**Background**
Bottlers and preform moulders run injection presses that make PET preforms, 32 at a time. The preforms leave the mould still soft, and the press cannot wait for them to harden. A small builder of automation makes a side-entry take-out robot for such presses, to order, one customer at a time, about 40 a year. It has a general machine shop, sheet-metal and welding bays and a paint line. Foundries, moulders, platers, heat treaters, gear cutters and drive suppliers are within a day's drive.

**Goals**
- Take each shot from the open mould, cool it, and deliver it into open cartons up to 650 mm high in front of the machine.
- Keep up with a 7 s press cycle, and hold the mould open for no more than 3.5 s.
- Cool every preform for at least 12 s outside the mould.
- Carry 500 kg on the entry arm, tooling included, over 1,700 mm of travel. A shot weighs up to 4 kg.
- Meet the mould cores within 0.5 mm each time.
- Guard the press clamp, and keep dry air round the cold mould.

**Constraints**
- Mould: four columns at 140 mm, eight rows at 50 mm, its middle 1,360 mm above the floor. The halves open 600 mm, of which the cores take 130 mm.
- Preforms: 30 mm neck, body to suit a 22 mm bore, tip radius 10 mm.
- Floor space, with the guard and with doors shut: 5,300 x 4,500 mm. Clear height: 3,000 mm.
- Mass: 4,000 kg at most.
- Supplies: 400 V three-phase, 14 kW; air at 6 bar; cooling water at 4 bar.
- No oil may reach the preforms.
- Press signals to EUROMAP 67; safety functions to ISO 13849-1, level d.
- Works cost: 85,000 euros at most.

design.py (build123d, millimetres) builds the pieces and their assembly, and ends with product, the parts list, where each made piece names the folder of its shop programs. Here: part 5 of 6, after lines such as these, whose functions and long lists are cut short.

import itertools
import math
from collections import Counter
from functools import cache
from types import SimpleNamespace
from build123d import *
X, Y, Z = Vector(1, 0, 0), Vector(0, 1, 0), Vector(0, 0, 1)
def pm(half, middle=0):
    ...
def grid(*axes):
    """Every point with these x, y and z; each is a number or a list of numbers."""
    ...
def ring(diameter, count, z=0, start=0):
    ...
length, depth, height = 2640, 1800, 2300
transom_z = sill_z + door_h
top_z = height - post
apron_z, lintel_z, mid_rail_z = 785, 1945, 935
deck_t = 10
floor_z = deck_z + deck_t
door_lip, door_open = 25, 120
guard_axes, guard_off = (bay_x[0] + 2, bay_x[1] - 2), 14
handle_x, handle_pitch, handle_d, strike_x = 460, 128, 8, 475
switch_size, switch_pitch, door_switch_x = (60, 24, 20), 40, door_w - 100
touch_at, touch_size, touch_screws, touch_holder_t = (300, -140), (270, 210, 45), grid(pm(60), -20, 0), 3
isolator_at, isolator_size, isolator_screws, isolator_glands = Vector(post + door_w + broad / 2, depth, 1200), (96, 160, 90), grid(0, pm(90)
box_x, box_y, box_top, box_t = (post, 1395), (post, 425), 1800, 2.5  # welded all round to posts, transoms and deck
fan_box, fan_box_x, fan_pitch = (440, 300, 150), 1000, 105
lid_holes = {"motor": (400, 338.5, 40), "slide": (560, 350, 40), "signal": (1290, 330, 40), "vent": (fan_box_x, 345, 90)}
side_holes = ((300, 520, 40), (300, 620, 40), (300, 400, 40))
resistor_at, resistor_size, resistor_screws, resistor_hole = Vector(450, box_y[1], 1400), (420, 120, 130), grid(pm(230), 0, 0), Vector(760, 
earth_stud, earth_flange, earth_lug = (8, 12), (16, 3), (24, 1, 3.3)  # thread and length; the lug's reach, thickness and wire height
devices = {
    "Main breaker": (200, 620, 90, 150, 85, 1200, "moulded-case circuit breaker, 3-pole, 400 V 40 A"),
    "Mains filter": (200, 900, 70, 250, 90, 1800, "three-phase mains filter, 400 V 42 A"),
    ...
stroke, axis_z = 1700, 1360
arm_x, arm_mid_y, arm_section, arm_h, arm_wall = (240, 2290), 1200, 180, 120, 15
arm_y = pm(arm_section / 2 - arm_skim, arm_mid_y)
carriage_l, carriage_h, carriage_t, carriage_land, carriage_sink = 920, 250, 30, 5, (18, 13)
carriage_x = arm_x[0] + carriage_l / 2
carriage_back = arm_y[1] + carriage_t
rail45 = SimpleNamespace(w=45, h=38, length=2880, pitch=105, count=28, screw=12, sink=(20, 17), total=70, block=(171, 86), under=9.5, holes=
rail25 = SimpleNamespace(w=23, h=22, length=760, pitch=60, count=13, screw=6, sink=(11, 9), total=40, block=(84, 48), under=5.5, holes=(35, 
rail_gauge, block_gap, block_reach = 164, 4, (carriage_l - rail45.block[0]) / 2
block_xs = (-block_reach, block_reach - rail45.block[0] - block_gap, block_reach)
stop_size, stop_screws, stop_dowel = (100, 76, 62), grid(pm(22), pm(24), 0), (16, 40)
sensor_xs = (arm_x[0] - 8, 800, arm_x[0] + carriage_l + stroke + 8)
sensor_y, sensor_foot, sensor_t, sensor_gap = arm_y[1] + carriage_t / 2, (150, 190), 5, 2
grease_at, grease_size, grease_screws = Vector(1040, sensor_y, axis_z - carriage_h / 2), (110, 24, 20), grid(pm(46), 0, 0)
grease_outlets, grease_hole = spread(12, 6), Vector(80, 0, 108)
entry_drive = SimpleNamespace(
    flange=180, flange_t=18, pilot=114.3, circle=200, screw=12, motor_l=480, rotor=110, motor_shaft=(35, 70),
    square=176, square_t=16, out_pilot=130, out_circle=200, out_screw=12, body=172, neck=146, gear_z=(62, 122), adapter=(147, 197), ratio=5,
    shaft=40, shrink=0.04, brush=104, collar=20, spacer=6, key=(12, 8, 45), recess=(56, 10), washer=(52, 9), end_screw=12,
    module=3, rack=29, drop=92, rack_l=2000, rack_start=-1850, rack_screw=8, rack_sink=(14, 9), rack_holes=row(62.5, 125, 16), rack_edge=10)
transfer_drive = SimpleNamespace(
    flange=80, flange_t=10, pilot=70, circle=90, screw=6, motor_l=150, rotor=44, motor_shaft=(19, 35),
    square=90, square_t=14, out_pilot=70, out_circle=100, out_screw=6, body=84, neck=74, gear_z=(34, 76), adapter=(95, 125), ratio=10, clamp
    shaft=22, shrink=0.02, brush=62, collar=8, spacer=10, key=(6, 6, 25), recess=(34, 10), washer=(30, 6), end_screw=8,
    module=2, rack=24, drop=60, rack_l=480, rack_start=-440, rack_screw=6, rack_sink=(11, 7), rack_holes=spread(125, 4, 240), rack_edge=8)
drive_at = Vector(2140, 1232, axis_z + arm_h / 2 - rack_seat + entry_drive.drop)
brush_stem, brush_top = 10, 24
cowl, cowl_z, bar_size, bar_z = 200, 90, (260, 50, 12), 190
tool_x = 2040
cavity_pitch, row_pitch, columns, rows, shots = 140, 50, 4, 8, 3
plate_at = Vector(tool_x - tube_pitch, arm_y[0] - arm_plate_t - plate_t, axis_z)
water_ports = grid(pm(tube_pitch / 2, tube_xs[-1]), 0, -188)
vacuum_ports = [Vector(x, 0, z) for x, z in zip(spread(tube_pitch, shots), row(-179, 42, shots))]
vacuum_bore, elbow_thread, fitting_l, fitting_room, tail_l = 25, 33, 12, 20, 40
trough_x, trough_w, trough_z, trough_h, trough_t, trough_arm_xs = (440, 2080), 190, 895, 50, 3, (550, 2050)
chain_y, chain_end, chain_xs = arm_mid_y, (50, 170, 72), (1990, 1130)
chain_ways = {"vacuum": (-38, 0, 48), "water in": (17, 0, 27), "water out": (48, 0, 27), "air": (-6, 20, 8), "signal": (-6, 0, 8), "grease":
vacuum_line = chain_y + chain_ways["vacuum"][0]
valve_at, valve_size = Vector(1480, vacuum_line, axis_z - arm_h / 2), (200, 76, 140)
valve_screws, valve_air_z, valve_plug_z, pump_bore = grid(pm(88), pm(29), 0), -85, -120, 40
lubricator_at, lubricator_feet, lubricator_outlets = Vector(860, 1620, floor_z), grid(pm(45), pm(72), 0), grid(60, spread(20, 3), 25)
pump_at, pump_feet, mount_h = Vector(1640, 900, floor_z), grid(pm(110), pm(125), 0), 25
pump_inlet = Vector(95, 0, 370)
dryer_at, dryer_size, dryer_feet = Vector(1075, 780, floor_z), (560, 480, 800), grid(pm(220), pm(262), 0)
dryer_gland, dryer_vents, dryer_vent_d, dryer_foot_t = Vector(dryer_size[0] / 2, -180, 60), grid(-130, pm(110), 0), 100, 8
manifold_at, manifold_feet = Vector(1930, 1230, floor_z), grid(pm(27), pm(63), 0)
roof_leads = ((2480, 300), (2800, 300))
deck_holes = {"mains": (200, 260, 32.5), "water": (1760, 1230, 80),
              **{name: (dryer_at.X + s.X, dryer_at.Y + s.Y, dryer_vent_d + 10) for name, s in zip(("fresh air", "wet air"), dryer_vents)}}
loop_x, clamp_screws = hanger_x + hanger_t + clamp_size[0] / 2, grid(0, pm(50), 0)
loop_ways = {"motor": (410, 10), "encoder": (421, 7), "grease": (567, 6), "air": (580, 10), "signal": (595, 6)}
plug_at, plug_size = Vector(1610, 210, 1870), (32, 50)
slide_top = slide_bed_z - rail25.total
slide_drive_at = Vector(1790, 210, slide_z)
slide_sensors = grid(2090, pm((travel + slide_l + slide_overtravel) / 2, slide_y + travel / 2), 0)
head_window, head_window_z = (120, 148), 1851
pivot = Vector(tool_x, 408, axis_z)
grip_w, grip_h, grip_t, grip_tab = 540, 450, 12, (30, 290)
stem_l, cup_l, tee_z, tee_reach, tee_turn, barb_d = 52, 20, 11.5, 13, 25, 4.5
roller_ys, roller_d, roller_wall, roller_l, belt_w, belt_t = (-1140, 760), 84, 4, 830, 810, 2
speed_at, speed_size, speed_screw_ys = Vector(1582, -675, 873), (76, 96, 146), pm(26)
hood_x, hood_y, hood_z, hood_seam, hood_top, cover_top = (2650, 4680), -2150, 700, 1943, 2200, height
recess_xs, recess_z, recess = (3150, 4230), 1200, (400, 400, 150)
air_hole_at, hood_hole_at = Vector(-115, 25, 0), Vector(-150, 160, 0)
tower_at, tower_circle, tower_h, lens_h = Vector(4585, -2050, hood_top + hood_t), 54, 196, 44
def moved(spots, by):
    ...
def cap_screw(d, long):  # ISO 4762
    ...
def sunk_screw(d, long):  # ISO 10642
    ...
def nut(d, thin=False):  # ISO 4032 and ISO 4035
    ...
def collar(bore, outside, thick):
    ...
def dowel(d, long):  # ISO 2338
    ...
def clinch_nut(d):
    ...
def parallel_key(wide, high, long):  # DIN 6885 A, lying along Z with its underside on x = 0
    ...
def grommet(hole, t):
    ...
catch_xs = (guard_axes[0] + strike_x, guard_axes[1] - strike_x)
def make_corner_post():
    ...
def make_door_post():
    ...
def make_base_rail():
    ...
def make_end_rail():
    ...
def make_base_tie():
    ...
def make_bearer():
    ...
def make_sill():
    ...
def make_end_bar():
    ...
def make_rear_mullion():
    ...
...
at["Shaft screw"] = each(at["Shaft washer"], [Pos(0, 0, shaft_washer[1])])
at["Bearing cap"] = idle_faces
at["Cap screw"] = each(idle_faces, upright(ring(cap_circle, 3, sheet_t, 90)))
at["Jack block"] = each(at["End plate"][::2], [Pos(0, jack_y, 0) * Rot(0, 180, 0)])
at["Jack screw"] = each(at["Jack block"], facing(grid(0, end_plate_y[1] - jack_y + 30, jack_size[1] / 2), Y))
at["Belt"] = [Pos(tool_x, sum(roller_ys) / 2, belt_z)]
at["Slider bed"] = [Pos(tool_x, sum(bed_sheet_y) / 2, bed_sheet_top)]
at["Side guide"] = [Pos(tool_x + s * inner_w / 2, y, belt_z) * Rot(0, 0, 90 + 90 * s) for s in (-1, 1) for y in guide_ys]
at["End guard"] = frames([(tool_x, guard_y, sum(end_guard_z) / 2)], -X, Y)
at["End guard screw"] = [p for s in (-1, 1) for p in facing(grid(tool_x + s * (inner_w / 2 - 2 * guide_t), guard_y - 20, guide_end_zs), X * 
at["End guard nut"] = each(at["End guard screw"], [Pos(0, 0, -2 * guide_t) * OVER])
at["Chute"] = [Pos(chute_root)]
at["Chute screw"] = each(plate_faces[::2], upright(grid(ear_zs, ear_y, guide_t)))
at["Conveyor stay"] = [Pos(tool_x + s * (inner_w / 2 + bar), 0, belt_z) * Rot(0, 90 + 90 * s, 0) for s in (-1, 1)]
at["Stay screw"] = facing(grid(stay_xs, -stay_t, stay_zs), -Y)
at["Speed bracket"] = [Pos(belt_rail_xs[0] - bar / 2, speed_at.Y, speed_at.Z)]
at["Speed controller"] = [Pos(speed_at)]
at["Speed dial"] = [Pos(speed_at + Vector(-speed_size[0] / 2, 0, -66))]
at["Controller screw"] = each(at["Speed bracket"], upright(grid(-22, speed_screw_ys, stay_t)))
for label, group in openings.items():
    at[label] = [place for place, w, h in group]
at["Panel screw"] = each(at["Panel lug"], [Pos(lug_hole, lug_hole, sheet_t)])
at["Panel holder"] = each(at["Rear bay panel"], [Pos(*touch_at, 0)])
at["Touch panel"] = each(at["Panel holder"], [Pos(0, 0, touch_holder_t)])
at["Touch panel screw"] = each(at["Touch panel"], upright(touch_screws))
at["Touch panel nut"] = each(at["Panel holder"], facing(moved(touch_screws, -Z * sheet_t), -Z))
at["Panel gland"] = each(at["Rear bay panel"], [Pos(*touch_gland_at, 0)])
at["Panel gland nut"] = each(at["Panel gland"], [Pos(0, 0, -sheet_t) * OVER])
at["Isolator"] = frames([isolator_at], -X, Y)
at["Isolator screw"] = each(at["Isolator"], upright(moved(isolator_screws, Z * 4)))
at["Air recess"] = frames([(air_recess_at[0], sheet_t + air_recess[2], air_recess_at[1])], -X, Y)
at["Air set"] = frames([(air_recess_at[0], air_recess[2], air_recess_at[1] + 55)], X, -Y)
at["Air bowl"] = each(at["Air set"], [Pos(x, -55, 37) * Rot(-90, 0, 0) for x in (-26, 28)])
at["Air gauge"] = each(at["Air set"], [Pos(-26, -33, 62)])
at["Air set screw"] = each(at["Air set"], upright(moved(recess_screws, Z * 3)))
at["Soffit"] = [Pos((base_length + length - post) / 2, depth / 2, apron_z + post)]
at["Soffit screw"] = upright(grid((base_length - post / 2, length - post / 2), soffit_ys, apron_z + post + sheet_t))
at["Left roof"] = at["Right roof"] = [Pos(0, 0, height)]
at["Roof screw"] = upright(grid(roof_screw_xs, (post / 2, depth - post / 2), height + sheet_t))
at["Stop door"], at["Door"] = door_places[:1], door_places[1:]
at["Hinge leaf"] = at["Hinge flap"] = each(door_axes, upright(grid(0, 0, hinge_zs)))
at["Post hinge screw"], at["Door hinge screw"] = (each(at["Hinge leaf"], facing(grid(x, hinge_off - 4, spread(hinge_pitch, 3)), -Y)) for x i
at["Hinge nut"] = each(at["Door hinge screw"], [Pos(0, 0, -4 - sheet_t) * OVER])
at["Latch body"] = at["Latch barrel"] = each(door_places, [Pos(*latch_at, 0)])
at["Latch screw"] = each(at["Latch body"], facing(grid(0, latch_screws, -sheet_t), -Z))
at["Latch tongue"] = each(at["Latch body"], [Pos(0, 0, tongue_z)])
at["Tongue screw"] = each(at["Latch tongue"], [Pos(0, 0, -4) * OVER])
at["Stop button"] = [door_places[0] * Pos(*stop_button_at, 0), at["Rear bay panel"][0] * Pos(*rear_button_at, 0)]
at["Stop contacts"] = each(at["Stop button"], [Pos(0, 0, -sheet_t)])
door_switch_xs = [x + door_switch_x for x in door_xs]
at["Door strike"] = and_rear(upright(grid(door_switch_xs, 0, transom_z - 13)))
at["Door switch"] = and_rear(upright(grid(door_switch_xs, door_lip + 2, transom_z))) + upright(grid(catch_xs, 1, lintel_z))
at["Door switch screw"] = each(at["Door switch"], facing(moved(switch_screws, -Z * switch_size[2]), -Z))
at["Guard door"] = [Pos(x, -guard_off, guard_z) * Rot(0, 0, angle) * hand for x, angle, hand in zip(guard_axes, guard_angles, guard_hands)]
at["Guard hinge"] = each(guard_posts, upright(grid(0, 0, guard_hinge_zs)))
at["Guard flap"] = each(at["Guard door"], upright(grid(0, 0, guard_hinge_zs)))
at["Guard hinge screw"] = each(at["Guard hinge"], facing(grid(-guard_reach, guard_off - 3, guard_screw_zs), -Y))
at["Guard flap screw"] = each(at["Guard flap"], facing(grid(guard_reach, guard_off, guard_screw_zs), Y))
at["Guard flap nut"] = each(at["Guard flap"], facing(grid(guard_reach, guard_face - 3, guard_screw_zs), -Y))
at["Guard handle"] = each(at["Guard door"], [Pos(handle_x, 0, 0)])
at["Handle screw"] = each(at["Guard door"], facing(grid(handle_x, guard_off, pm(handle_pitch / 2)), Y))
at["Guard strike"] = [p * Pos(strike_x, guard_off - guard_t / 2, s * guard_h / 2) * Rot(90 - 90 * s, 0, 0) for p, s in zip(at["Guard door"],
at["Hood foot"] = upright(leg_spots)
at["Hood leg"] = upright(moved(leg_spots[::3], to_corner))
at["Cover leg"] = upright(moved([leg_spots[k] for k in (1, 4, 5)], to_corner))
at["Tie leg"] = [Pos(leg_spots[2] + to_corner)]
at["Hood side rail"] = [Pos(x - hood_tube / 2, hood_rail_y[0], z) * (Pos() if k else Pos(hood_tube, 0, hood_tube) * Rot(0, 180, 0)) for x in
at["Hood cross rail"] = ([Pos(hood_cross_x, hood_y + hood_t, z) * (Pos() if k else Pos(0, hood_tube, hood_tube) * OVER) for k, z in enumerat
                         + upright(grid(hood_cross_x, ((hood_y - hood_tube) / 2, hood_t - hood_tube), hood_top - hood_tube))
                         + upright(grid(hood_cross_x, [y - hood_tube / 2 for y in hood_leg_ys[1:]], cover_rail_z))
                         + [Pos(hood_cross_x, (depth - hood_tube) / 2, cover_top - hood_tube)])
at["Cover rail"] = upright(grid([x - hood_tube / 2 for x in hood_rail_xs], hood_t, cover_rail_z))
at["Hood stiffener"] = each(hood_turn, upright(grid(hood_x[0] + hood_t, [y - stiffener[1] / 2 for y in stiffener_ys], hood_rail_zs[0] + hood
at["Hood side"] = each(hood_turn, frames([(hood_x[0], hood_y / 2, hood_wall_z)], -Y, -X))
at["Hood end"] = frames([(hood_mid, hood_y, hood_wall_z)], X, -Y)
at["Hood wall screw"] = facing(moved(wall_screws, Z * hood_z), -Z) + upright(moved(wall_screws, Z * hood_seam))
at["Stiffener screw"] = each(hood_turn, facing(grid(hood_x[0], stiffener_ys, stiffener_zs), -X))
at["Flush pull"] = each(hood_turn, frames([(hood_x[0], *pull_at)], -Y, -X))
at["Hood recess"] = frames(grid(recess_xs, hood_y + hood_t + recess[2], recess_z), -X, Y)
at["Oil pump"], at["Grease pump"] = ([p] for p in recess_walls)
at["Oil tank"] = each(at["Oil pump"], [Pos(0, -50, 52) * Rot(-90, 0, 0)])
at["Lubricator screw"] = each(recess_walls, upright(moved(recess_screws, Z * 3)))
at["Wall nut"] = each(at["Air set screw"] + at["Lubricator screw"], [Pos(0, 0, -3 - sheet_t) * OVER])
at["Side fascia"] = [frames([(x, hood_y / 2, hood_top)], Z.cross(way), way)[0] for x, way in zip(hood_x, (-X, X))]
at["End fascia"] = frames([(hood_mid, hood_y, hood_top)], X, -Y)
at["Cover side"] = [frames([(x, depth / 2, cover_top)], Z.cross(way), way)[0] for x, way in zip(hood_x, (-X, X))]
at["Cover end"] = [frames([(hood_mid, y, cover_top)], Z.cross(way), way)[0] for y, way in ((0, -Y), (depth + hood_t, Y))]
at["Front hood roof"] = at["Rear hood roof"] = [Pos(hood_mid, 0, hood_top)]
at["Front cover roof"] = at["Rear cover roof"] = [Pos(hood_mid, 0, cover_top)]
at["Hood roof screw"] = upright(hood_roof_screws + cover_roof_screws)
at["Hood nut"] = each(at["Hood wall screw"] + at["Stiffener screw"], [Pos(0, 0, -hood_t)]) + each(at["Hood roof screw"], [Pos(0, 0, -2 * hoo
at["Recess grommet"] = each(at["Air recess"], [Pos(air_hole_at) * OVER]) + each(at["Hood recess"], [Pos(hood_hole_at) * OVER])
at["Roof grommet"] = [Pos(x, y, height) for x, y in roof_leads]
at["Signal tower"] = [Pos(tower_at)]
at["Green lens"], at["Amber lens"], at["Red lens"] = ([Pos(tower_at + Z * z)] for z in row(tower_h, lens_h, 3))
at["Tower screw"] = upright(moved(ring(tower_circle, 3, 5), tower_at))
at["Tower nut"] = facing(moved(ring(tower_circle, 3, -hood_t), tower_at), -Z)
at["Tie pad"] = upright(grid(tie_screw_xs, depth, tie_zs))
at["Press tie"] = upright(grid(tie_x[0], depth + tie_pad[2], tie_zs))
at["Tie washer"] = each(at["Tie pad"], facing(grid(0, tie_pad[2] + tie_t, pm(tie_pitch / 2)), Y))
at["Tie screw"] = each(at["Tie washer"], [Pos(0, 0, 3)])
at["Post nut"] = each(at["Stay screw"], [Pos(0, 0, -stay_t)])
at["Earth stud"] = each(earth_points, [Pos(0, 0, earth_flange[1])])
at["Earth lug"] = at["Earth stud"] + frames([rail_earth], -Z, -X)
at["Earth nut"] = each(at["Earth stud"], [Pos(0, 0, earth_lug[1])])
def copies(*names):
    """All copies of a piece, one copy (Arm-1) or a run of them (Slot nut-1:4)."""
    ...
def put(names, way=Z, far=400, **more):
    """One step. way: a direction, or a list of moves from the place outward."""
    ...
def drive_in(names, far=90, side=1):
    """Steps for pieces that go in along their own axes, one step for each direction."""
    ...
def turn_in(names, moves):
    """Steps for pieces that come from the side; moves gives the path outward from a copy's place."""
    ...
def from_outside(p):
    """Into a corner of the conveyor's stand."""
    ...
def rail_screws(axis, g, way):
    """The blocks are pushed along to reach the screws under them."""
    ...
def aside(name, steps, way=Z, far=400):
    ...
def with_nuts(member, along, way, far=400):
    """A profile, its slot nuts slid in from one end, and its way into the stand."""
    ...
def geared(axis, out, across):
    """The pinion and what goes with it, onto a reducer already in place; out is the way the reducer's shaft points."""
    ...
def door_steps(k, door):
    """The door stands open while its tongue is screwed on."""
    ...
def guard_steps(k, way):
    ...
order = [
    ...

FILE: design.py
    *drive_in("Panel lug, Door keeper", 120), *put("Tie pad-1:2", Y, 60), *drive_in("Earth stud-9", 40), *drive_in("Post nut", 40),
    *aside("feet", [put("Levelling foot"), put("Foot nut", Z, 150)], -Z, 300), *put("Floor pad", -Z, 60), *drive_in("Eye bolt"),
    # Control gear
    *put(", ".join(devices), -Y, 600), *drive_in("Device screw", 600), *drive_in("Box fan, Brake resistor, Vent filter"), *drive_in("Fan screw, Resistor screw"), *drive_in("Box grommet, Deck grommet", 40),
    *put("Mains gland, Earth lug-4:8", [Z * 100, -Y * 600]), *put("Earth nut-4:8", [Z * 100, -Y * 600]), *put("Gland nut", [-Z * 160, -Y * 500]), *drive_in("Earth lug-9", 40), *drive_in("Earth nut-9", 40),
    *put("Cable clamp", X, 60), *drive_in("Cable clamp screw"), *drive_in("Isolator"), *drive_in("Isolator screw"),
    # Pump, dryer and water
    *drive_in("Rubber mount"), *put("Vacuum pump", [Z * 560, X * 1300]), *drive_in("Pump nut", 25), *put("Air dryer", Z, 2100), *drive_in("Dryer screw"), *put("Water manifold", Z, 300), *drive_in("Manifold screw"),
    *put("Central lubricator", [Z * 100, Y * 400]), *drive_in("Central lubricator screw"),
    *put("Chain trough", [Z * 100, X * 2400]), *drive_in("Trough screw"), *put("Chain end-1", Z, 150), *drive_in("Fixed chain screw"), *drive_in("Chain nut", 40), *put("Soffit", [Z * 40, X * 400]), *drive_in("Soffit screw"),
    # Entry axis
    *aside("beam", [put("Entry beam"), put("Beam foot", -Z), put("Rail bed", -Y), put("Drive post", Z), put("Drive ear", -Y), put("Ear rib", -Y), put("Column shim", -Z, 60),
                    put("Entry rail, Entry block", -Y, 100), rail_screws("Entry", rail45, X),
                    *[aside(f"stop {k + 1}", [put(f"Entry stop-{k + 1}"), put(f"Stop dowel-{k + 1}", Y, 40), drive_in(f"Entry buffer-{k + 1}, Buffer rod-{k + 1}", 40),
                                              drive_in(f"Buffer screw-{4 * k + 1}:{4 * k + 4}", 350)], -Y, 100) for k in (0, 1)], drive_in("Entry stop screw-1:8")], [Z * 10, X * 2700]),
    *drive_in("Column washer"), *drive_in("Column screw"),
    *aside("carriage", [put("Carriage"), aside("striker", [put("Entry stop-3"), put("Stop dowel-3", -Y, 40)], Y, 60), drive_in("Entry stop screw-9:12"), drive_in("Arm dowel"),
                        put("Grease distributor", -Z, 60), drive_in("Grease screw")], [-Y * 80, X * 2900]),
    *drive_in("Carriage screw"),
    *aside("entry drive", [put("Bracket shelf"), put("Bracket upright", Y, 60), put("Bracket cheek", Z, 200), put("Bracket tongue", Y, 60), put("Drive shim", Z, 150), put("Entry reducer, Entry carrier, Entry sun", Z, 300),
                           *[put(f"Entry reducer screw-{k + 1}", [Z * 45, Y * 60 * s]) for k, s in enumerate((0.5, 0.5, -1, -1))], *geared("Entry", -Z, X), drive_in("Brush nut-1")], [-Y * 100, X * 1100]),
    *drive_in("Bracket washer"), *drive_in("Bracket screw"), *put("Sensor bracket", Z, 100), *drive_in("Sensor bracket screw"), *drive_in("Entry switch"), *drive_in("Entry switch nut"),
    *aside("arm", [put("Arm"), put("Entry rack", Z, 60), drive_in("Entry rack screw, Rack pin"), put("Shot valves, Chain end-2", -Z, 100), drive_in("Valve screw, Moving chain screw", 200)], [-Y * 80, X * 2900]),
    *drive_in("Arm screw", 220), *aside("backup roller", [put("Backup holder"), put("Backup stud, Backup roller", -Z, 60)], [-Y * 100, X * 1100]), *drive_in("Backup screw", 300),
    *aside("entry motor", [put("Entry motor, Entry rotor"), drive_in("Motor fan"), drive_in("Motor fan screw"), put("Motor bar", -X, 60), drive_in("Motor bar screw")], Z, 700),
    *drive_in("Entry motor screw", 620), *drive_in("Entry clamp screw", 120),
    *aside("arm plate", [put("Arm plate"), drive_in("Plate dowel"), drive_in("Hose elbow, Hose tail")], [-Y * 80, X * 1800]), *drive_in("Arm plate screw"),
    *aside("take-out plate", [put("Take-out plate"), drive_in(", ".join(plug_mouths), 30), put("Channel seal, Port seal", Y, 20), drive_in("Tube dowel, Tube seal", 20),
                              drive_in("Cooling tube", 30), drive_in("Water jacket", 130), drive_in("Tube insert", 150)], [-Y * 60, X * 1400]),
    *drive_in("Plate screw", 200),
    # Transfer and flip
    *aside("transfer bed", [put("Transfer bed"), put("Transfer rail, Transfer block", -Z, 60), rail_screws("Transfer", rail25, Y), put("Transfer rack", -Z, 60), drive_in("Transfer rack screw"),
                            drive_in("Transfer stop-1:2"), drive_in("Transfer stop screw-1:4"), drive_in("Transfer buffer", 40), drive_in("Transfer switch", side=-1), drive_in("Transfer switch nut"), drive_in("Bed shim", 20)], [-Z * 100, X * 1000]),
    *drive_in("Transfer bed screw"),
    *aside("slide", [put("Slide plate"), put("Transfer reducer, Transfer carrier, Transfer sun", -Z, 150), drive_in("Transfer reducer screw"), *geared("Transfer", Z, -Y), drive_in("Brush nut-2"),
                     put("Transfer motor, Transfer rotor", -Z, 100), drive_in("Transfer motor screw", 200), drive_in("Transfer clamp screw"), put("Head plate", -Z, 60), drive_in("Head screw"), put("Rod holder", Y, 80), drive_in("Holder screw"),
                     put("Hanger rod", -Z, 450), drive_in("Upper rod screw"), put("Rod nut-1:2", -Z, 60), drive_in("Holder set screw"), put("Head valves, Silencer", Y, 80), drive_in("Head valve screw"),
                     drive_in("Transfer stop-3"), drive_in("Transfer stop screw-5:6")], [-X * 12, -Z * 100, X * 1100]),
    *drive_in("Slide screw", 60),
    *aside("gripper", [put("Gripper plate"), drive_in("Cup stem", 100), drive_in("Suction cup, Tee plug", 30),
                       aside("yoke", [put("Flip cylinder, Flip piston"), put("Reed switch", -Y, 30), drive_in("Reed screw", 30), put("Flip lever-1", -X, 60), put("Lever spacer", X, 60), put("Flip lever-2", X, 60), put("Crank pin", X, 80),
                                      put("Flip shim-1", -X, 30), put("Flip shim-2", X, 30),
                                      aside("left cheek", [put("Left cheek"), put("Flip inner ring-1, Flip outer ring-1", X, 30)], -X, 60),
                                      aside("right cheek", [put("Right cheek"), put("Flip inner ring-2, Flip outer ring-2", -X, 30)], X, 60),
                                      put("Flip shaft, Anchor pin", -X, 120), drive_in("Shaft washer-1"), drive_in("Shaft screw-1"), put("Anchor clip", -Y, 40), put("Yoke bar", Z, 60), drive_in("Cheek screw"),
                                      drive_in("Lever dowel, Lever diamond pin", 40)], -Y, 200),
                       drive_in("Lever screw")], [-Z * 50, -Y * 700]),
    *drive_in("Rod nut-3:4", 30), *put("Encoder plug", -Y),
    # Conveyor
    *aside("conveyor", [
        with_nuts("Conveyor rail-1", Y, Z), with_nuts("Conveyor leg-1", Z, -Z), with_nuts("Conveyor leg-2", Z, -Z), with_nuts("Side tie-1", Y, -X), with_nuts("Side tie-2", Y, -X),
        *[with_nuts(f"Cross tie-{k}", X, X) for k in range(1, 5)], with_nuts("Conveyor leg-3", Z, X), with_nuts("Conveyor leg-4", Z, X),
        with_nuts("Side tie-3", Y, X), with_nuts("Side tie-4", Y, X), with_nuts("Conveyor rail-2", Y, Z),
        turn_in("Corner bracket", lambda p: [p.x_axis.direction * 10 + from_outside(p)[0] / 5, from_outside(p)[1]]), turn_in("Corner screw", from_outside),
        put("Leg plate", -Z, 60), aside("conveyor feet", [put("Conveyor foot"), put("Leg nut", Z, 100)], -Z, 100),
        put("Side guide", Z, 300), put("Slider bed", Z, 300), drive_in("Guide screw", 60),
        *[aside(name, [put(f"Roller shell-{k}"), drive_in(stubs, 40), *[drive_in(f"Roller inner ring-{j}, Roller outer ring-{j}", 100, -1) for j in (k, k + 2)]], way)
          for k, name, stubs, way in ((1, "tail roller", "Roller stub-1:2", -Y), (2, "drive roller", "Roller stub-3, Drive stub", Y))],
        drive_in("End plate", 150, -1),
        drive_in("End plate screw"), drive_in("Jack block"), drive_in("Jack block screw"), drive_in("Jack screw", 50), [{"put": ["Belt-1"], "in_place": "threaded"}],
        put("Drive key", -Z, 40), drive_in("Bearing cap"), drive_in("Cap screw"),
        put("End guard", Z, 200), drive_in("End guard screw", 40), drive_in("End guard nut", 40), put("Chute", -Y), drive_in("Chute screw"),
        put("Conveyor stay-1, Speed bracket", -X, 60), put("Conveyor stay-2", X, 60), drive_in("Rail bracket screw", 60), drive_in("Earth lug-11", 40), drive_in("Earth screw", 40),
        put("Speed controller, Speed dial", -X, 150), drive_in("Controller screw", 120)], -Y, 1000),
    *drive_in("Stay screw", 40), *put("Belt motor, Belt motor hub", [-X * 84, Z * 500]),
    *put("Belt motor screw, Shaft washer-2", [-X * 90, Z * 600]), *put("Shaft screw-2", [-X * 40, Z * 600]),
    # Panels and doors
    *put("Door switch-1:2, Door switch-4:5", -Z, 60), *drive_in("Door switch screw-1:4, Door switch screw-7:10", 60), *put("Door switch-3", -Z, 60), *drive_in("Door switch screw-5:6", 60),
    *aside("service panel", [put("Service panel"), put("Air recess", Y, 60), drive_in("Wall nut-1:2"), drive_in("Recess grommet-1", 10), put("Air set, Air bowl, Air gauge", -Y, 150), drive_in("Air set screw", 150)], -Y, 130),
    *aside("rear bay panel", [put("Rear bay panel"), drive_in("Panel holder, Panel gland, Stop button-2"), drive_in("Touch panel screw"), drive_in("Touch panel nut, Panel gland nut"), drive_in("Stop contacts-2", side=-1)], Y, 200),
    *put("Touch panel", [Z * 20, Y * 100]),
    *drive_in(", ".join(n for n in openings if n not in ("Service panel", "Rear bay panel")), 200), *drive_in("Panel screw", 40),
    *door_steps(0, "Stop door"), *door_steps(1, "Door-1"), *door_steps(2, "Door-2"), *guard_steps(0, Y), *guard_steps(1, X), *put("Left roof, Right roof", Z, 150), *drive_in("Roof screw", 40),
    # Hood
    *aside("hood", [
        put("Hood foot"), put("Hood leg, Cover leg, Tie leg"), put("Hood side rail-1:3", -X), put("Hood side rail-4:6", X), put("Hood cross rail-1:3", -Y), put("Hood cross rail-4:7"),
        put("Cover rail"), put("Hood cross rail-8"), put("Hood stiffener-1:2", -X), put("Hood stiffener-3:4", X),
        put("Tie pad-3:4", Y, 60), drive_in("Earth stud-10", 40), drive_in("Hood nut", 40), drive_in("Earth lug-10", 40), drive_in("Earth nut-10", 40), drive_in("Hood side", 100),
        aside("hood end", [put("Hood end"), put("Hood recess", Y, 60), drive_in("Wall nut-3:6"), drive_in("Recess grommet-2:3", 40)], -Y, 250), drive_in("Hood wall screw, Stiffener screw", 40), drive_in("Flush pull", 40),
        put("Oil pump, Oil tank, Grease pump", -Y, 250), drive_in("Lubricator screw", 200), drive_in("Side fascia, Cover side", 100), drive_in("End fascia, Cover end", 100),
        put("Front hood roof, Rear hood roof, Front cover roof, Rear cover roof", Z, 100), drive_in("Hood roof screw", 40),
        put("Signal tower, Green lens, Amber lens, Red lens", Z, 60), drive_in("Tower screw", 40), drive_in("Tower nut", 40)], X),

    *put("Press tie", Y, 60), *drive_in("Tie washer", 40), *drive_in("Tie screw", 40), *drive_in("Roof grommet", 40), *aside("duct", [put("Dry air duct"), put("Duct clip", -Z, 60)], Z, 1300),
]


def joint(name, kind, on, spot, axis, span=None, **more):
    return {"name": name, "type": kind, "on": on, "moves": more.pop("moves", name), "at": list(spot), "axis": list(axis), **({"range": list(span)} if span else {}), **more}


door_names = ("left", "right", "rear")


def door_body(k, *own):
    return copies(*own, f"Hinge flap-{3 * k + 1}:{3 * k + 3}", f"Door hinge screw-{9 * k + 1}:{9 * k + 9}", f"Hinge nut-{9 * k + 1}:{9 * k + 9}", f"Latch body-{k + 1}", f"Latch screw-{2 * k + 1}:{2 * k + 2}",
                  *(f"{name}-{k + 1}" for name in ("Door strike", "Earth stud", "Earth lug", "Earth nut")))


def guard_body(k):
    return copies(*(f"{n}-{c * k + 1}:{c * k + c}" for n, c in (("Guard door", 1), ("Guard flap", 2), ("Guard flap screw", 4), ("Guard flap nut", 4), ("Guard handle", 1), ("Handle screw", 2), ("Guard strike", 1))))


# The right guard door swings on until its handle meets the hood.
handle_back = guard_off - handle_d / 2
guard_spare = math.degrees(math.asin((hood_x[0] - guard_axes[1] - handle_d / 2) / math.hypot(handle_x, handle_back)) - math.atan(handle_back / handle_x))

# ---------------------------------------------------------------- cables and hoses
# 400 V 3~ with neutral and earth, 29 A: mains > lockable isolator on the rear wall > main breaker 40 A > filter > two contactors in series > entry drive (26 A, 65 A peak), and by a 6 A breaker the transfer drive (3.5 A, 11 A peak).
# 400 V behind the filter: motor starters > vacuum pump 4.9 A, dryer 5 A, and 230 V 1 A to the belt's speed controller and gearmotor; by a 6 A breaker the power supply.
# 24 V 10 A: power supply > fused terminals > PLC, touch panel, safety relay, contactor coils, brakes, valves, fans, lubricators and signal tower.
# Earth: each power cable has an earth core to the earth bar; straps join the bar to the welded frame, and the frame to the doors, the conveyor and the hood.
# Entry motor: power, brake, fan and encoder in the conduit from its drive; braking resistor on that drive, 630 W at full load. Transfer motor: a power and brake cable and an encoder cable.
# Into the safety relay, on two channels: both stop buttons, the touch panel's stop button and enabling switch, five door switches, the entry axis's two end switches,
# and by EUROMAP 67 the emergency stop and the safety gates of the press, which close the mould space. On one channel: the resistor's thermal switch, the contactors' mirror contacts and the reset key.
# Out of it at once: quick stop of both drives (0.22 s from 2 m/s with 500 kg), the belt's starter, and two contacts in the emergency stop circuit of the press.
# After 0.4 s: safe torque off, brakes, both contactor coils and the air set's dump valve. With a gate or door open the axes move only on the enabling switch, at 250 mm/s.
# Three more proximity switches, two reed switches, vacuum, air, water and grease switches > terminal row > PLC inputs. PLC outputs > valves, starters, lubricators, tower. EUROMAP 67 cycle signals > press.
# Oil-free air, 0.59 MPa: air set > flip valve and ejector on the head, and through the drag chain to the regulator of the shot valves, which blow off with 0.05 MPa.
# Food-grade grease: central lubricator > the brush on each pinion, and through the drag chain to the distributor and the six entry blocks.
# The cores of a run are drawn as one cable, and the ties that hold the runs to ribs and posts are left off
GREY, RUBBER, ORANGE, GREEN, BLUE, YELLOW, CLEAR_TUBE, EARTH = "#7b7f83 plastic", "black rubber", "#e0701a plastic", "#2f9a46 plastic", "#2a66c4 plastic", "#e2c21c plastic", "#e4e8ec plastic", "#a9c23a plastic"


def lead(d, finish, *legs):
    """Each leg is a body and the corners of a run on it, rounded to 3.5 diameters; between two legs the cable hangs free."""
    through = []
    for body, *corners in legs:
        spots = [Vector(c) for c in corners]
        ways = [(b - a).normalized() for a, b in zip(spots, spots[1:])]
        points = [(spots[0], ways[0])]
        for spot, before, after in zip(spots[1:], ways, ways[1:]):
            back = 3.5 * d * math.tan(math.radians(before.get_angle(after)) / 2)
            points += [(spot - before * back, before), (spot + after * back, after)]
        through += [[body, [round(c, 1) for c in p], [round(c, 3) for c in w]] for p, w in points + [(spots[-1], ways[-1])]]
    return {"d": d, "finish": finish, "through": through}


def terminal(name, end, across=0, k=0):
    """A spot on the top (1) or the bottom (-1) of a unit in the control box."""
    _, _, _, h, d, *_ = devices[name]
    return device_spots[name][k] + Vector(across, -0.4 * d, end * h / 2)


def rise(spot, z, y):
    """From a terminal up or down to a height, then forward to the wiring plane at y."""
    return [spot, Vector(spot.X, spot.Y, z), Vector(spot.X, y, z)]


def link(d, finish, a, a_out, b, b_out, y):
    """A wire between two terminals, in the plane y."""
    return lead(d, finish, ("frame", *rise(a, a.Z + a_out, y), *rise(b, b.Z + b_out, y)[::-1]))


def to_roof(k):
    """Way k of twelve from the terminal row through the signal grommet to the roof."""
    x, y, _ = lid_holes["signal"]
    start, spot = terminal("Terminal row", 1, 200 - 9 * k), (ring(24, 9) + ring(8, 3))[k] + Vector(x, y, 0)
    return [start, start + Z * 60, (spot.X, spot.Y, 960), (spot.X, spot.Y, roof_run - 6 * (k % 5))]


def to_side(start, hole, dy, dz, x):
    """From the underside of a unit through a grommet in the side of the box."""
    y, z = side_holes[hole][0] + dy, side_holes[hole][1] + dz
    down = [start - Z * 55, (start.X, y, start.Z - 55 - start.Y + y)] if start.Z > 1000 else [(start.X, start.Y, z)]
    return [start, *down, (start.X, y, z), (x, y, z)]


def by_roof(k, d, *corners, finish=GREY):
    *trunk, top = to_roof(k)
    return lead(d, finish, ("frame", *trunk, top, *[(top[0] if x is None else x, y, top[2] if z is None else z) for x, y, z in corners]))


def chain(way, finish, before, after):
    """Through both ends of the drag chain; None stands for the way's own y or z."""
    dy, dz, d = chain_ways[way]
    y, low, high = chain_y + dy, chain_low - dz, chain_high + dz
    before, after = ([(px, y if py is None else py, z if pz is None else pz) for px, py, pz in run] for run, z in ((before, low), (after, high)))
    return lead(d, finish, ("frame", *before, (before[-1][0], y, low), (chain_turn, y, low)), ("arm", (chain_turn, y, high), *after))


def barb(k, end, beyond=0):
    """The tip of a tee's upper (1) or lower (-1) barb, or a spot further along it."""
    return (at["Cup stem"][k] * Pos(0, end * (tee_reach + beyond), tee_z)).position


def grease_line(k, drop, x, z, block_x, *detour):
    """From outlet k along the carriage's lower edge and up to the end of a block."""
    start, y = grease_at + Vector(grease_outlets[k], 0, -grease_size[2] - 10), carriage_back + 15
    low, last_x = start.Z - drop, detour[-1][0] if detour else x
    climb = [(x, y, low)] if z < axis_z else [(x, sensor_y, z), *detour]
    end = carriage_x + block_x + math.copysign(rail45.block[0] / 2, last_x - carriage_x - block_x)
    return lead(4, CLEAR_TUBE, ("arm", start, (start.X, sensor_y, low), (x, sensor_y, low), *climb, (last_x, y, z), (end, y, z)))


roof_run, front_run = top_z - 15, 95
conduit_z, conduit_y = roof_run - 45, 950
lugs = [(p * Pos(earth_lug[0], 0, earth_lug[2])).position for p in at["Earth lug"]]
touch_plug, touch_gland, rear_stop = ((p * Pos(s)).position for p, s in (
    (at["Touch panel"][0], (25 - touch_size[0] / 2, -30, touch_size[2] / 2)), (at["Panel gland"][0], (0, 0, 0)), (at["Stop contacts"][1], (0, 0, -44))))
mains_in, mains_out = ((at["Isolator"][0] * Pos(s - Y * 24)).position for s in isolator_glands)
rear_switch = (at["Door switch"][2] * Pos(0, switch_size[1], -10)).position
resistor_end = resistor_at + Vector(resistor_size[0] / 2, 70, 0)
grease_starts = moved(lubricator_outlets, lubricator_at + X * 15)
brush_ends = [(p * Pos(0, 0, brush_top)).position for p in at["Brush nut"]]
chain_low, chain_high, chain_turn = trough_z + trough_t + chain_end[2] / 2, axis_z - (arm_h + chain_end[2]) / 2, 1050
elbow_ends = moved(vacuum_ports, (plate_at.X - elbow_reach, vacuum_line, axis_z))
tail_ends = moved(water_ports, (plate_at.X, arm_y[0] + tail_l, axis_z))
valve_in, valve_out = pm(valve_end + tail_l, valve_at.X)
pump_end = pump_at + pump_inlet + Vector(45 + tail_l, 0, mount_h)
rail_zs, grease_x, grease_z = pm(rail_gauge / 2, axis_z), carriage_x + grease_hole.X, axis_z + grease_hole.Z
switch_top, motor_top, bar_top = axis_z + carriage_h / 2 + sensor_gap + 72, drive_at.Z + entry_drive.adapter[1] + entry_drive.motor_l, drive_at.Z + entry_drive.adapter[1] + bar_z + bar_size[1] / 2 + 3
valve_ports = moved(grid((-34, -14, 14, 34), 34, -84), head_valves_at)
tee_y, tee_bow, tee_loop = pivot.Y - grip_t / 2 - tee_z, row_pitch / 2 / math.cos(math.radians(tee_turn)) - tee_reach, 28
bar_x, plug_y = drive_at.X - (cowl + bar_size[2]) / 2, drive_at.Y - cowl / 2 - 20
air_y, signal_y, grease_y = (loop_ways[way][0] for way in ("air", "signal", "grease"))
cables = [
    # Mains, and the wiring of the control box
    lead(20, RUBBER, ("frame", (mains_in.X, depth + 300, 10), (mains_in.X, mains_in.Y, 10), mains_in)),
    lead(20, RUBBER, ("frame", mains_out, (mains_out.X, mains_out.Y, 200), (mains_out.X, 900, 200), (200, 420, 200), (200, 260, 200), (200, 260, 395), terminal("Main breaker", -1) - Z * 45, terminal("Main breaker", -1))),
    lead(14, RUBBER, ("frame", terminal("Main breaker", 1), terminal("Mains filter", -1))),
    lead(14, RUBBER, ("frame", terminal("Mains filter", 1, -14), terminal("Contactor", -1, -14))),
    lead(14, RUBBER, ("frame", terminal("Contactor", 1), terminal("Contactor", 1) + Z * 60, terminal("Contactor", 1, 12, 1) + Z * 60, terminal("Contactor", 1, 12, 1))),
    link(14, RUBBER, terminal("Contactor", -1, -10, 1), -55, terminal("Entry drive", -1, -30), -55, 240),
    link(12, RUBBER, terminal("Contactor", -1, 12, 1), -48, terminal("Branch breakers", -1, -27), -48, 290),
    lead(8, RUBBER, ("frame", terminal("Branch breakers", 1, -14), terminal("Branch breakers", 1, -14) + Z * 75, terminal("Transfer drive", -1, -15) - Z * 45, terminal("Transfer drive", -1, -15))),
    link(12, RUBBER, terminal("Mains filter", 1, 6), 45, terminal("Branch breakers", 1, 27), 62, 195),
    lead(7, RUBBER, ("frame", terminal("Branch breakers", -1, 27), terminal("Branch breakers", -1, 27) - Z * 50, terminal("Power supply", 1) + Z * 50, terminal("Power supply", 1))),
    link(12, RUBBER, terminal("Mains filter", 1, 24), 45, terminal("Motor starters", 1, -50), 45, 220),
    link(5, BLUE, terminal("Safety relay", -1, 16), -25, terminal("Motor starters", -1, -60), -25, 335),
    link(7, BLUE, terminal("Power supply", -1), -40, terminal("Terminal row", 1, -190), 40, 320),
    link(12, GREY, terminal("Terminal row", 1, -70), 55, terminal("PLC", -1), -55, 290),
    link(7, BLUE, terminal("Terminal row", 1, -160), 70, terminal("Safety relay", -1, 8), -40, 310),
    *[link(5, BLUE, terminal("Safety relay", 1, 8 * k - 16), 24 + 7 * k, terminal("Contactor", 1, -18, k), 24 + 7 * k, 325 - 7 * k) for k in (0, 1)],
    *[link(5, BLUE, terminal("Safety relay", 1, 8 * k), 40 + 7 * k, terminal(name, -1, 18), -26, 300 - 8 * k) for k, name in enumerate(("Entry drive", "Transfer drive"))],
    *[link(6, GREEN, terminal("PLC", 1, -130 + 12 * k), 35, terminal(name, 1, -22 + 72 * (1 - k)), 30, 280 + 10 * k) for k, name in enumerate(("Entry drive", "Transfer drive"))],
    link(6, BLUE, terminal("PLC", -1, 120), -35, terminal("Motor starters", 1, 30), 35, 320),
    lead(4, RUBBER, ("frame", *rise(terminal("PLC", 1, 20), 1600, 345), (fan_box_x + 20, 345, 1875), (fan_box_x + 110, 345, 1992), (fan_box_x + 110, box_y[1], 1992))),

    # Braking resistor and its thermal switch
    *[lead(d, finish, ("frame", *rise(start, z, y), (resistor_hole.X, y, z), (resistor_hole.X, y, resistor_hole.Z + dz), (resistor_hole.X, resistor_end.Y, resistor_hole.Z + dz), resistor_end + Z * dz))
      for d, finish, start, z, y, dz in ((7, RUBBER, terminal("Entry drive", 1, 32), 1720, 250, 7), (5, BLUE, terminal("Safety relay", 1, -32), 1320, 330, -7))],
    # Touch panel; the slack of its cable is left off
    lead(10, GREY, ("frame", *to_side(terminal("Terminal row", -1, 20), 2, 8, -6, 1436), (1436, 1690, 394), (touch_gland.X, 1690, 394), (touch_gland.X, 1690, touch_gland.Z), touch_gland + Y * 62,
                    (touch_gland.X, depth + 62, 700), (touch_plug.X + 30, touch_plug.Y, 560), (touch_plug.X - 60, touch_plug.Y, 560), (touch_plug.X, touch_plug.Y, 900), touch_plug)),
    # Earth straps
    *[lead(6, EARTH, (f"{side} door", a, a + Z * 36, a + Z * 36 + way * 42), ("frame", (a.X, b.Y, a.Z - 24), (a.X, b.Y, b.Z), b)) for side, way, a, b in zip(door_names, (Y, Y, -Y), lugs, lugs[3:])],
    *[lead(6, EARTH, ("frame", a, (a.X, a.Y, b.Z), b)) for a, b in ((terminal("Terminal row", -1, -70), lugs[6]), (lugs[10], lugs[7]))],
    lead(6, EARTH, ("frame", lugs[8], lugs[8] + Z * 56, lugs[9] + Z * 56, lugs[9])),
    # Servo motors
    lead(28, RUBBER, ("frame", terminal("Entry drive", 1), (400, 338.5, conduit_z), (400, conduit_y, conduit_z), (1820, conduit_y, conduit_z), (1970, conduit_y, motor_top - 80), (drive_at.X, conduit_y, motor_top - 80), (drive_at.X, plug_y, motor_top - 80))),
    *[lead(d, colour, ("frame", terminal("Transfer drive", 1, dx), (560 + dx, 350.5, 2140 + dx), (700, y, 2140 + dx), (loop_x, y, 2140 + dx), (loop_x, y, 1850)),
           ("slide", (x, slide_drive_at.Y, z), (slide_drive_at.X - 56, slide_drive_at.Y, z)))
      for (y, d), colour, dx, x, z in ((loop_ways["motor"], ORANGE, 0, 1640, 1902), (loop_ways["encoder"], GREEN, 11, plug_at.X - 5, plug_at.Z))],
    lead(4, RUBBER, ("frame", (drive_at.X, plug_y + 10, motor_top - 30), (drive_at.X, plug_y + 10, motor_top + 22), (drive_at.X, drive_at.Y, motor_top + 22), (drive_at.X, drive_at.Y, motor_top + 3))),
    # Stop buttons, door switches, and the safety contacts of the press
    lead(6, GREY, ("frame", *to_side(terminal("Safety relay", -1, -24), 2, 0, 10, 1428), (1428, 1670, 410), (rear_stop.X, 1670, 410), (rear_stop.X, 1670, rear_stop.Z), rear_stop)),
    lead(5, GREY, ("frame", *to_side(terminal("Safety relay", -1, -32), 2, 1, 3, 1462), (1462, 1705, 403), (1462, 1705, rear_switch.Z), (rear_switch.X, 1705, rear_switch.Z), rear_switch)),
    lead(9, YELLOW, ("frame", *to_side(terminal("Safety relay", -1, 34), 2, -8, -7, 1450), (1450, 1215, 393), (1738, 1215, 393), (1738, 1215, 75), (1750, 1030, 4.5), (length, 1030, 4.5))),
    lead(6, GREY, ("left door", (491, 46, 1399), (491, 76, 1399), (150, 50, 1399), (150, 50, 1300)), ("frame", (150, 170, 1000), (880, 170, 1000), *rise(terminal("Safety relay", -1, -16), 1000, 230)[::-1])),
    *[lead(5, GREY, ("frame", (x, door_lip + 26, transom_z - 10), (x, 80, transom_z - 10), (x, 110, 1725), (x, 190 + 8 * k, 1725),
                     *rise(terminal("Safety relay", -1, 8 * k - 8), 1090 - 8 * k, 190 + 8 * k)[::-1])) for k, x in enumerate(door_switch_xs)],
    *[by_roof(k, 5, (None, front_run, None), (x, front_run, None), (x, front_run, lintel_z - 10), (x, switch_size[1] + 1, lintel_z - 10)) for k, x in enumerate(catch_xs)],
    # Proximity switches; the lead of the far one crosses the bar on the motor
    *[by_roof(2 + k, 5, (None, sensor_y, None), (x, sensor_y, None), (x, sensor_y, switch_top)) for k, x in enumerate(sensor_xs[:2])],
    by_roof(4, 5, (None, 1096, None), (bar_x, 1096, None), (bar_x, 1096, bar_top), (bar_x, 1376, bar_top), (bar_x, 1455, 1660), (2540, 1455, 1660), (sensor_xs[2], sensor_y, 1660), (sensor_xs[2], sensor_y, switch_top)),
    *[by_roof(5 + k, 5, (None, 950, None), (2040 + 10 * k, 950, None), (2040 + 10 * k, 950, 2262), (2040 + 10 * k, s.Y, 2262), (s.X, s.Y, 2262), (s.X, s.Y, slide_top + sensor_gap + 72)) for k, s in enumerate(slide_sensors)],
    # Signal tower, oil lubricator, and the hose of the grease pump
    *[by_roof(7 + k, 5, (None, front_run + 7, None), (roof_leads[0][0], front_run + 7, None), (roof_leads[0][0], y, None), (roof_leads[0][0], y, height + 30), (roof_leads[1][0], y, height + 30),
              (roof_leads[1][0], y, 2120 - 8 * k), (roof_leads[1][0], -1900, 2120 - 8 * k), *end)
      for k, (y, end) in enumerate([(roof_leads[0][1] - 3, [(tower_at.X, -1900, 2120), (tower_at.X, tower_at.Y, 2120), tuple(tower_at)]),
                                    (roof_leads[0][1] + 3, [(3300, -1900, 2112), (3300, -1900, 1360), (3300, -2050, 1360), (recess_xs[0], -2050, 1360), (recess_xs[0], -2050, recess_z + 96)])])],
    lead(10, RUBBER, ("frame", *[(at["Grease pump"][0] * Pos(s)).position for s in ((34, -76, 70), (44, 30, 70), (85, 115, 60), *grid(-hood_hole_at.X, hood_hole_at.Y, (46, -100)))])),
    # Head: signal, air, cylinder and vacuum
    lead(6, GREY, ("frame", *to_roof(9), (1294, signal_y, roof_run), (loop_x, signal_y, roof_run), (loop_x, signal_y, 1850)), ("slide", (1700, 395, 1900), (2016, 395, 1900), (2016, 339, 1900))),
    lead(10, BLUE, ("frame", (1757, 65, 535), (1800, 65, 535), (1800, 200, 535), (1410, 200, 535), (1410, 200, 2170), (1410, air_y, 2170), (loop_x, air_y, 2170), (loop_x, air_y, 1900)),
         ("slide", (1700, 380, 1990), (2016, 400, 1990), (2016, 317, 1990), (2016, 317, head_window_z + 84))),
    *[lead(6, CLEAR_TUBE, ("slide", p, (p.X, p.Y, 1705), (2050 - 12 * k, 258 - 8 * k, 1640), (2050 - 12 * k, 258 - 8 * k, z + 40)), ("flip cylinder", (2050, 290, z), (2050, 332, z)))
      for k, (p, z) in enumerate(zip(valve_ports[1::-1], (1527, 1443)))],
    *[lead(3, RUBBER, ("flip cylinder", (2028, 341, z), (2028, 300, z)), ("slide", (2026 - 5 * k, 266, 1560), (2026 - 5 * k, 266, 1690), (2026 - 5 * k, 290, 1725), (2026 - 5 * k, 290, head_window_z - 96))) for k, z in enumerate((1514, 1450))],
    # Each half of the gripper is fed down its inner column and up its outer one; a silicone link joins each tee to the next
    *[lead(6, CLEAR_TUBE, ("slide", p, (p.X, p.Y, 1728), (p.X, 262 - 30 * (s < 0), 1690), (tool_x + s * 135, 255, 1650), (tool_x + s * 135, 255, 1560)),
           ("gripper", (tool_x + s * 135, 345, axis_z), (tool_x + s * 135, tee_y, axis_z), (tool_x + s * 135, tee_y, barb(k, 1, tee_loop).Z), barb(k, 1, tee_loop), barb(k, 1)))
      for s, p, k in zip((-1, 1), valve_ports[2:], (2 * rows - 1, 3 * rows - 1))],
    *[lead(6, CLEAR_TUBE, ("gripper", barb(k, 1), barb(k, 1, tee_bow), barb(k + 1, -1))) for k in range(rows * columns) if (k + 1) % rows],
    *[lead(6, CLEAR_TUBE, ("gripper", barb(k, -1), barb(k, -1, tee_loop), barb(k + rows, -1, tee_loop), barb(k + rows, -1))) for k in (0, 2 * rows)],
    # Pump, dryer, belt, air and water
    lead(11, RUBBER, ("frame", *to_side(terminal("Motor starters", -1, 60), 0, 0, 9, 1465), (1465, 700, 529), (1465, 700, floor_z + 320), (1465, pump_at.Y, floor_z + 320), (pump_at.X - 110, pump_at.Y, floor_z + 320))),
    lead(11, RUBBER, ("frame", *to_side(terminal("Motor starters", -1, 30), 0, 8, -5, 1445), (1445, 420, 515), (1412, 500, floor_z + dryer_gland.Z), dryer_at + dryer_gland + X * 57, dryer_at + dryer_gland + X * 16)),
    lead(7, RUBBER, ("frame", *to_side(terminal("Motor starters", -1), 0, -8, -5, 1480), (1480, 292, 875), (1566, 150, 875), (1566, -560, 875), (1566, -560, 760), (1566, speed_at.Y + 48, 760))),
    lead(7, RUBBER, ("frame", (1554, speed_at.Y + 48, 790), (1554, -580, 790), (1554, -580, 875), (1554, 150, 875), (1513, 600, 785), (1513, roller_ys[1] - 78, 785))),
    lead(4, GREY, ("frame", *to_side(terminal("Terminal row", -1, 160), 1, -10, 3, 1460), (1460, 160, 548), (1800, 160, 548), (1800, 72, 548), (1737, 72, 548))),
    lead(5, GREY, ("frame", *to_side(terminal("Terminal row", -1, 140), 1, -5, -9, 1420), (1420, 1090, 611), (1470, 1090, 500), (1470, 1090, floor_z + 45), (manifold_at.X, 1090, floor_z + 45), (manifold_at.X, manifold_at.Y - 94, floor_z + 45))),
    lead(12, GREY, ("frame", *to_side(terminal("Terminal row", -1, 196), 1, 7, -2, 1442), (1442, 1230, 618), (1735, 1230, 618), (1735, 1230, 60), (1735, 1000, 6), (length, 1000, 6))),
    lead(10, RUBBER, ("frame", (1583, 65, 535), (1545, 65, 535), (1545, -30, 535), (1600, -30, 330), (1560, -30, 5), (1560, 400, 5))),
    *[lead(25, BLUE, ("frame", (manifold_at.X - 72, y, floor_z + 85), (deck_holes["water"][0], y, floor_z + 85), (deck_holes["water"][0], y, 12.5), (x, 1500, 12.5), (x, depth + 100, 12.5))) for x, y in zip((1900, 1820), pm(20, manifold_at.Y))],
    # Drag chain: vacuum, water, air, signal and grease. Its links are drawn as two side bands
    chain("vacuum", GREY, [pump_end, (2230, pump_end.Y, pump_end.Z)], [(valve_in, None, None)]),
    chain("air", BLUE, [(1757, 47, 535), (1811, 47, 535), (1811, 230, 535), (2120, 230, 535), (2120, None, 535)],
          [(1280, None, None), (1280, None, valve_at.Z + valve_air_z), (1335, vacuum_line, valve_at.Z + valve_air_z), (valve_in, vacuum_line, valve_at.Z + valve_air_z)]),
    *[chain(way, BLUE, [(manifold_at.X, y, floor_z + 140), (manifold_at.X, y, 640), (2200, None, 640)], [(1620, None, None), (1950, turn, end.Z), (end.X, turn, end.Z), end])
      for way, y, turn, end in zip(("water in", "water out"), pm(22, manifold_at.Y), (1248, 1279), tail_ends)],
    chain("signal", GREY, [*to_side(terminal("Terminal row", -1, 180), 1, -3, 9, 1455), (1455, 1215, 700), (2135, 1215, 700), (2135, None, 800)],
          [(1230, None, None), (1230, None, valve_at.Z + valve_plug_z), (1320, vacuum_line, valve_at.Z + valve_plug_z), (valve_in, vacuum_line, valve_at.Z + valve_plug_z)]),
    chain("grease", RUBBER, [grease_starts[0], (2260, grease_starts[0].Y, grease_starts[0].Z), (2260, None, grease_starts[0].Z)],
          [(1185, None, None), (1185, None, 1195), (grease_at.X, 1220, 1195), grease_at + Vector(0, -50, -grease_size[2] / 2), grease_at + Vector(0, -grease_size[1] / 2 - 10, -grease_size[2] / 2)]),
    *[lead(16, "black plastic", ("frame", (chain_xs[0] - 25, y, chain_low), (chain_turn, y, chain_low)), ("arm", (chain_turn, y, chain_high), (chain_xs[1] - 25, y, chain_high))) for y in pm(76, chain_y)],
    *[lead(32, CLEAR_TUBE, ("arm", (valve_out, end.Y, end.Z), end)) for end in elbow_ends],
    # Grease: the lubricator's lead, its lines to the two pinions, and from the distributor to the six blocks
    lead(5, GREY, ("frame", *to_side(terminal("Terminal row", -1, 85), 2, 9, 7, 1416), (1416, 360, 407), (1416, 440, 470), (1416, 1480, 470), (lubricator_at.X, 1480, floor_z + 70), lubricator_at + Vector(0, -70, 70))),

    lead(6, RUBBER, ("frame", grease_starts[1], (1980, grease_starts[1].Y, grease_starts[1].Z), (1980, grease_starts[1].Y, 1590), (1980, drive_at.Y, 1590), (brush_ends[0].X, drive_at.Y, 1590), brush_ends[0])),
    lead(6, RUBBER, ("frame", grease_starts[2], (loop_x, grease_starts[2].Y, grease_starts[2].Z), (loop_x, grease_starts[2].Y, 2135), (loop_x, 660, 2135), (loop_x + 20, 620, 2135), (loop_x + 20, grease_y, 2135), (loop_x, grease_y, 2080), (loop_x, grease_y, 1880)),
         ("slide", (1700, 300, 2060), (brush_ends[1].X, brush_ends[1].Y, 2060), brush_ends[1])),
    grease_line(0, 15, grease_x, rail_zs[0], block_xs[1]), grease_line(1, 22, 445, rail_zs[0], block_xs[0]), grease_line(2, 29, 210, rail_zs[1], block_xs[0]),
    grease_line(5, 15, 1180, rail_zs[0], block_xs[2]), grease_line(4, 22, 1190, rail_zs[1], block_xs[2]),
    grease_line(3, 29, 1200, grease_z, block_xs[1], (1200, arm_y[1] - 14, grease_z), (grease_x, arm_y[1] - 14, grease_z)),
]


if __name__ == "__main__":
    assembly = Compound(children=[
        *placed(at["Foot block"], make_foot_block()),  # Foot block
        at["Door post"][0] * make_door_post(),  # Door post-1
        at["Corner post"][0] * make_corner_post(),  # Corner post-1
        *placed(at["Short post"], make_short_post()),  # Short post
        *placed(at["Base rail"], make_base_rail()),  # Base rail
        *placed(at["End rail"], make_end_rail()),  # End rail
        at["Base tie"][0] * make_base_tie(),  # Base tie-1
        *placed(at["Bearer"], make_bearer()),  # Bearer
        *placed(at["Sill"], make_sill()),  # Sill
        *placed(at["End bar"], make_end_bar()),  # End bar
        at["Left deck"][0] * make_left_deck(),  # Left deck-1
        at["Right deck"][0] * make_right_deck(),  # Right deck-1
        *placed(at["Column"], make_column()),  # Column
        *placed(at["Trough arm"], make_trough_arm()),  # Trough arm
        *placed(at["Column cap"], make_column_cap()),  # Column cap
        at["Door mullion"][0] * make_door_mullion(),  # Door mullion-1
        at["Rear mullion"][0] * make_rear_mullion(),  # Rear mullion-1
        at["Bay post"][0] * make_bay_post(),  # Bay post-1
        at["Rear post"][0] * make_rear_post(),  # Rear post-1
        *placed(at["Apron"], make_apron()),  # Apron
        *placed(at["Soffit rail"], make_soffit_rail()),  # Soffit rail
        at["Press post"][0] * make_press_post(),  # Press post-1
        at["Tie post"][0] * make_tie_post(),  # Tie post-1
        *placed(at["Transom"], make_transom()),  # Transom
        at["Lintel"][0] * make_lintel(),  # Lintel-1
        *placed(at["Top rail"], make_top_rail()),  # Top rail
        *placed(at["Roof rib"], make_roof_rib()),  # Roof rib
        at["Left slide beam"][0] * make_left_slide_beam(),  # Left slide beam-1
        at["Right slide beam"][0] * make_right_slide_beam(),  # Right slide beam-1
        at["Cable hanger"][0] * make_cable_hanger(),  # Cable hanger-1
        *placed(at["Lifting pad"], make_lifting_pad()),  # Lifting pad
        *placed(at["Panel lug"], make_panel_lug()),  # Panel lug
        *placed(at["Door keeper"], make_door_keeper()),  # Door keeper
        *placed(at["Beam foot"], make_beam_foot()),  # Beam foot
        at["Entry beam"][0] * make_entry_beam(),  # Entry beam-1
        at["Rail bed"][0] * make_rail_bed(),  # Rail bed-1
        at["Drive post"][0] * make_drive_post(),  # Drive post-1
        *placed(at["Drive ear"], make_drive_ear()),  # Drive ear
        *placed(at["Ear rib"], make_ear_rib()),  # Ear rib
        *placed(at["Column shim"], make_column_shim()),  # Column shim
        *placed(at["Column washer"], collar(17, 30, 3)),  # Column washer
        *placed(at["Column screw"], cap_screw(16, 45)),  # Column screw
        *placed(at["Floor pad"], make_floor_pad()),  # Floor pad
        *placed(at["Levelling foot"], make_levelling_foot()),  # Levelling foot
        *placed(at["Foot nut"], nut(24)),  # Foot nut
        *placed(at["Eye bolt"], make_eye_bolt()),  # Eye bolt
        at["Control box"][0] * make_control_box(),  # Control box-1
        at["Control lid"][0] * make_control_lid(),  # Control lid-1
        at["Fan box"][0] * make_fan_box(),  # Fan box-1
        at["Fan box front"][0] * make_fan_box_front(),  # Fan box front-1
        at["Box fan"][0] * make_box_fan(),  # Box fan-1
        *placed(at["Fan screw"], cap_screw(4, 30)),  # Fan screw
        *placed(at["Fan nut"], clinch_nut(4)),  # Fan nut
        at["Brake resistor"][0] * make_brake_resistor(),  # Brake resistor-1
        at["Vent filter"][0] * make_vent_filter(),  # Vent filter-1
        *placed(at["Resistor screw"], cap_screw(5, 8)),  # Resistor screw
        at["Main breaker"][0] * device("Main breaker"),  # Main breaker-1
        at["Mains filter"][0] * device("Mains filter"),  # Mains filter-1
        *placed(at["Contactor"], device("Contactor")),  # Contactor
        at["Branch breakers"][0] * device("Branch breakers"),  # Branch breakers-1
        at["Entry drive"][0] * device("Entry drive"),  # Entry drive-1
        at["Transfer drive"][0] * device("Transfer drive"),  # Transfer drive-1
        at["Power supply"][0] * device("Power supply"),  # Power supply-1
        at["PLC"][0] * device("PLC"),  # PLC-1
        at["Safety relay"][0] * device("Safety relay"),  # Safety relay-1
        at["Motor starters"][0] * device("Motor starters"),  # Motor starters-1
        at["Terminal row"][0] * device("Terminal row"),  # Terminal row-1
        *placed(at["Device screw"], cap_screw(5, 10)),  # Device screw
        *placed(at["Device nut"], clinch_nut(5)),  # Device nut
        *placed(at["Box grommet"], grommet(40, box_t)),  # Box grommet
        at["Mains gland"][0] * gland(32, 20),  # Mains gland-1
        at["Gland nut"][0] * gland_nut(32),  # Gland nut-1
        at["Deck grommet"][0] * grommet(deck_holes["water"][2], deck_t),  # Deck grommet-1
        at["Cable clamp"][0] * make_cable_clamp(),  # Cable clamp-1
        *placed(at["Cable clamp screw"], cap_screw(6, 35)),  # Cable clamp screw
        *placed(at["Entry rail"], guide_rail(rail45)),  # Entry rail
        *placed(at["Entry block"], guide_block(rail45)),  # Entry block
        *placed(at["Entry rail screw"], cap_screw(12, 40)),  # Entry rail screw
        *placed(at["Entry stop"], make_entry_stop()),  # Entry stop
        *placed(at["Stop dowel"], dowel(*stop_dowel)),  # Stop dowel
        *placed(at["Entry stop screw"], cap_screw(12, 70)),  # Entry stop screw
        *placed(at["Entry buffer"], make_entry_buffer()),  # Entry buffer
        *placed(at["Buffer rod"], make_buffer_rod()),  # Buffer rod
        *placed(at["Buffer screw"], cap_screw(8, 20)),  # Buffer screw
        at["Carriage"][0] * make_carriage(),  # Carriage-1
        *placed(at["Carriage screw"], cap_screw(10, 30)),  # Carriage screw
        at["Grease distributor"][0] * make_grease_distributor(),  # Grease distributor-1
        *placed(at["Grease screw"], cap_screw(5, 30)),  # Grease screw
        *placed(at["Sensor bracket"], make_sensor_bracket()),  # Sensor bracket
        *placed(at["Sensor bracket screw"], cap_screw(6, 12)),  # Sensor bracket screw
        *placed(at["Entry switch"], make_proximity_switch()),  # Entry switch
        *placed(at["Entry switch nut"], nut(12, True)),  # Entry switch nut
        at["Bracket shelf"][0] * make_bracket_shelf(),  # Bracket shelf-1
        at["Bracket upright"][0] * make_bracket_upright(),  # Bracket upright-1
        *placed(at["Bracket cheek"], make_bracket_cheek()),  # Bracket cheek
        *placed(at["Bracket tongue"], make_bracket_tongue()),  # Bracket tongue
        *placed(at["Drive shim"], make_drive_shim()),  # Drive shim
        *placed(at["Bracket washer"], collar(17, 30, 3)),  # Bracket washer
        *placed(at["Bracket screw"], cap_screw(16, 40)),  # Bracket screw
        at["Entry reducer"][0] * reducer_housing(entry_drive),  # Entry reducer-1
        at["Entry carrier"][0] * reducer_carrier(entry_drive),  # Entry carrier-1
        at["Entry sun"][0] * reducer_sun(entry_drive),  # Entry sun-1
        at["Entry pinion"][0] * pinion(entry_drive),  # Entry pinion-1
        at["Entry motor"][0] * make_entry_motor(),  # Entry motor-1
        at["Entry rotor"][0] * servo_rotor(entry_drive),  # Entry rotor-1
        *placed(at["Entry motor screw"], cap_screw(12, 40)),  # Entry motor screw
        at["Entry clamp screw"][0] * cap_screw(8, 25),  # Entry clamp screw-1
        at["Entry spacer"][0] * make_entry_spacer(),  # Entry spacer-1
        at["Entry key"][0] * parallel_key(*entry_drive.key),  # Entry key-1
        at["Entry washer"][0] * make_entry_washer(),  # Entry washer-1
        at["Entry pinion screw"][0] * sunk_screw(12, 30),  # Entry pinion screw-1
        at["Entry rack"][0] * rack(entry_drive),  # Entry rack-1
        *placed(at["Entry rack screw"], cap_screw(8, 35)),  # Entry rack screw
        at["Entry brush"][0] * grease_brush(entry_drive),  # Entry brush-1
        at["Transfer reducer"][0] * reducer_housing(transfer_drive),  # Transfer reducer-1
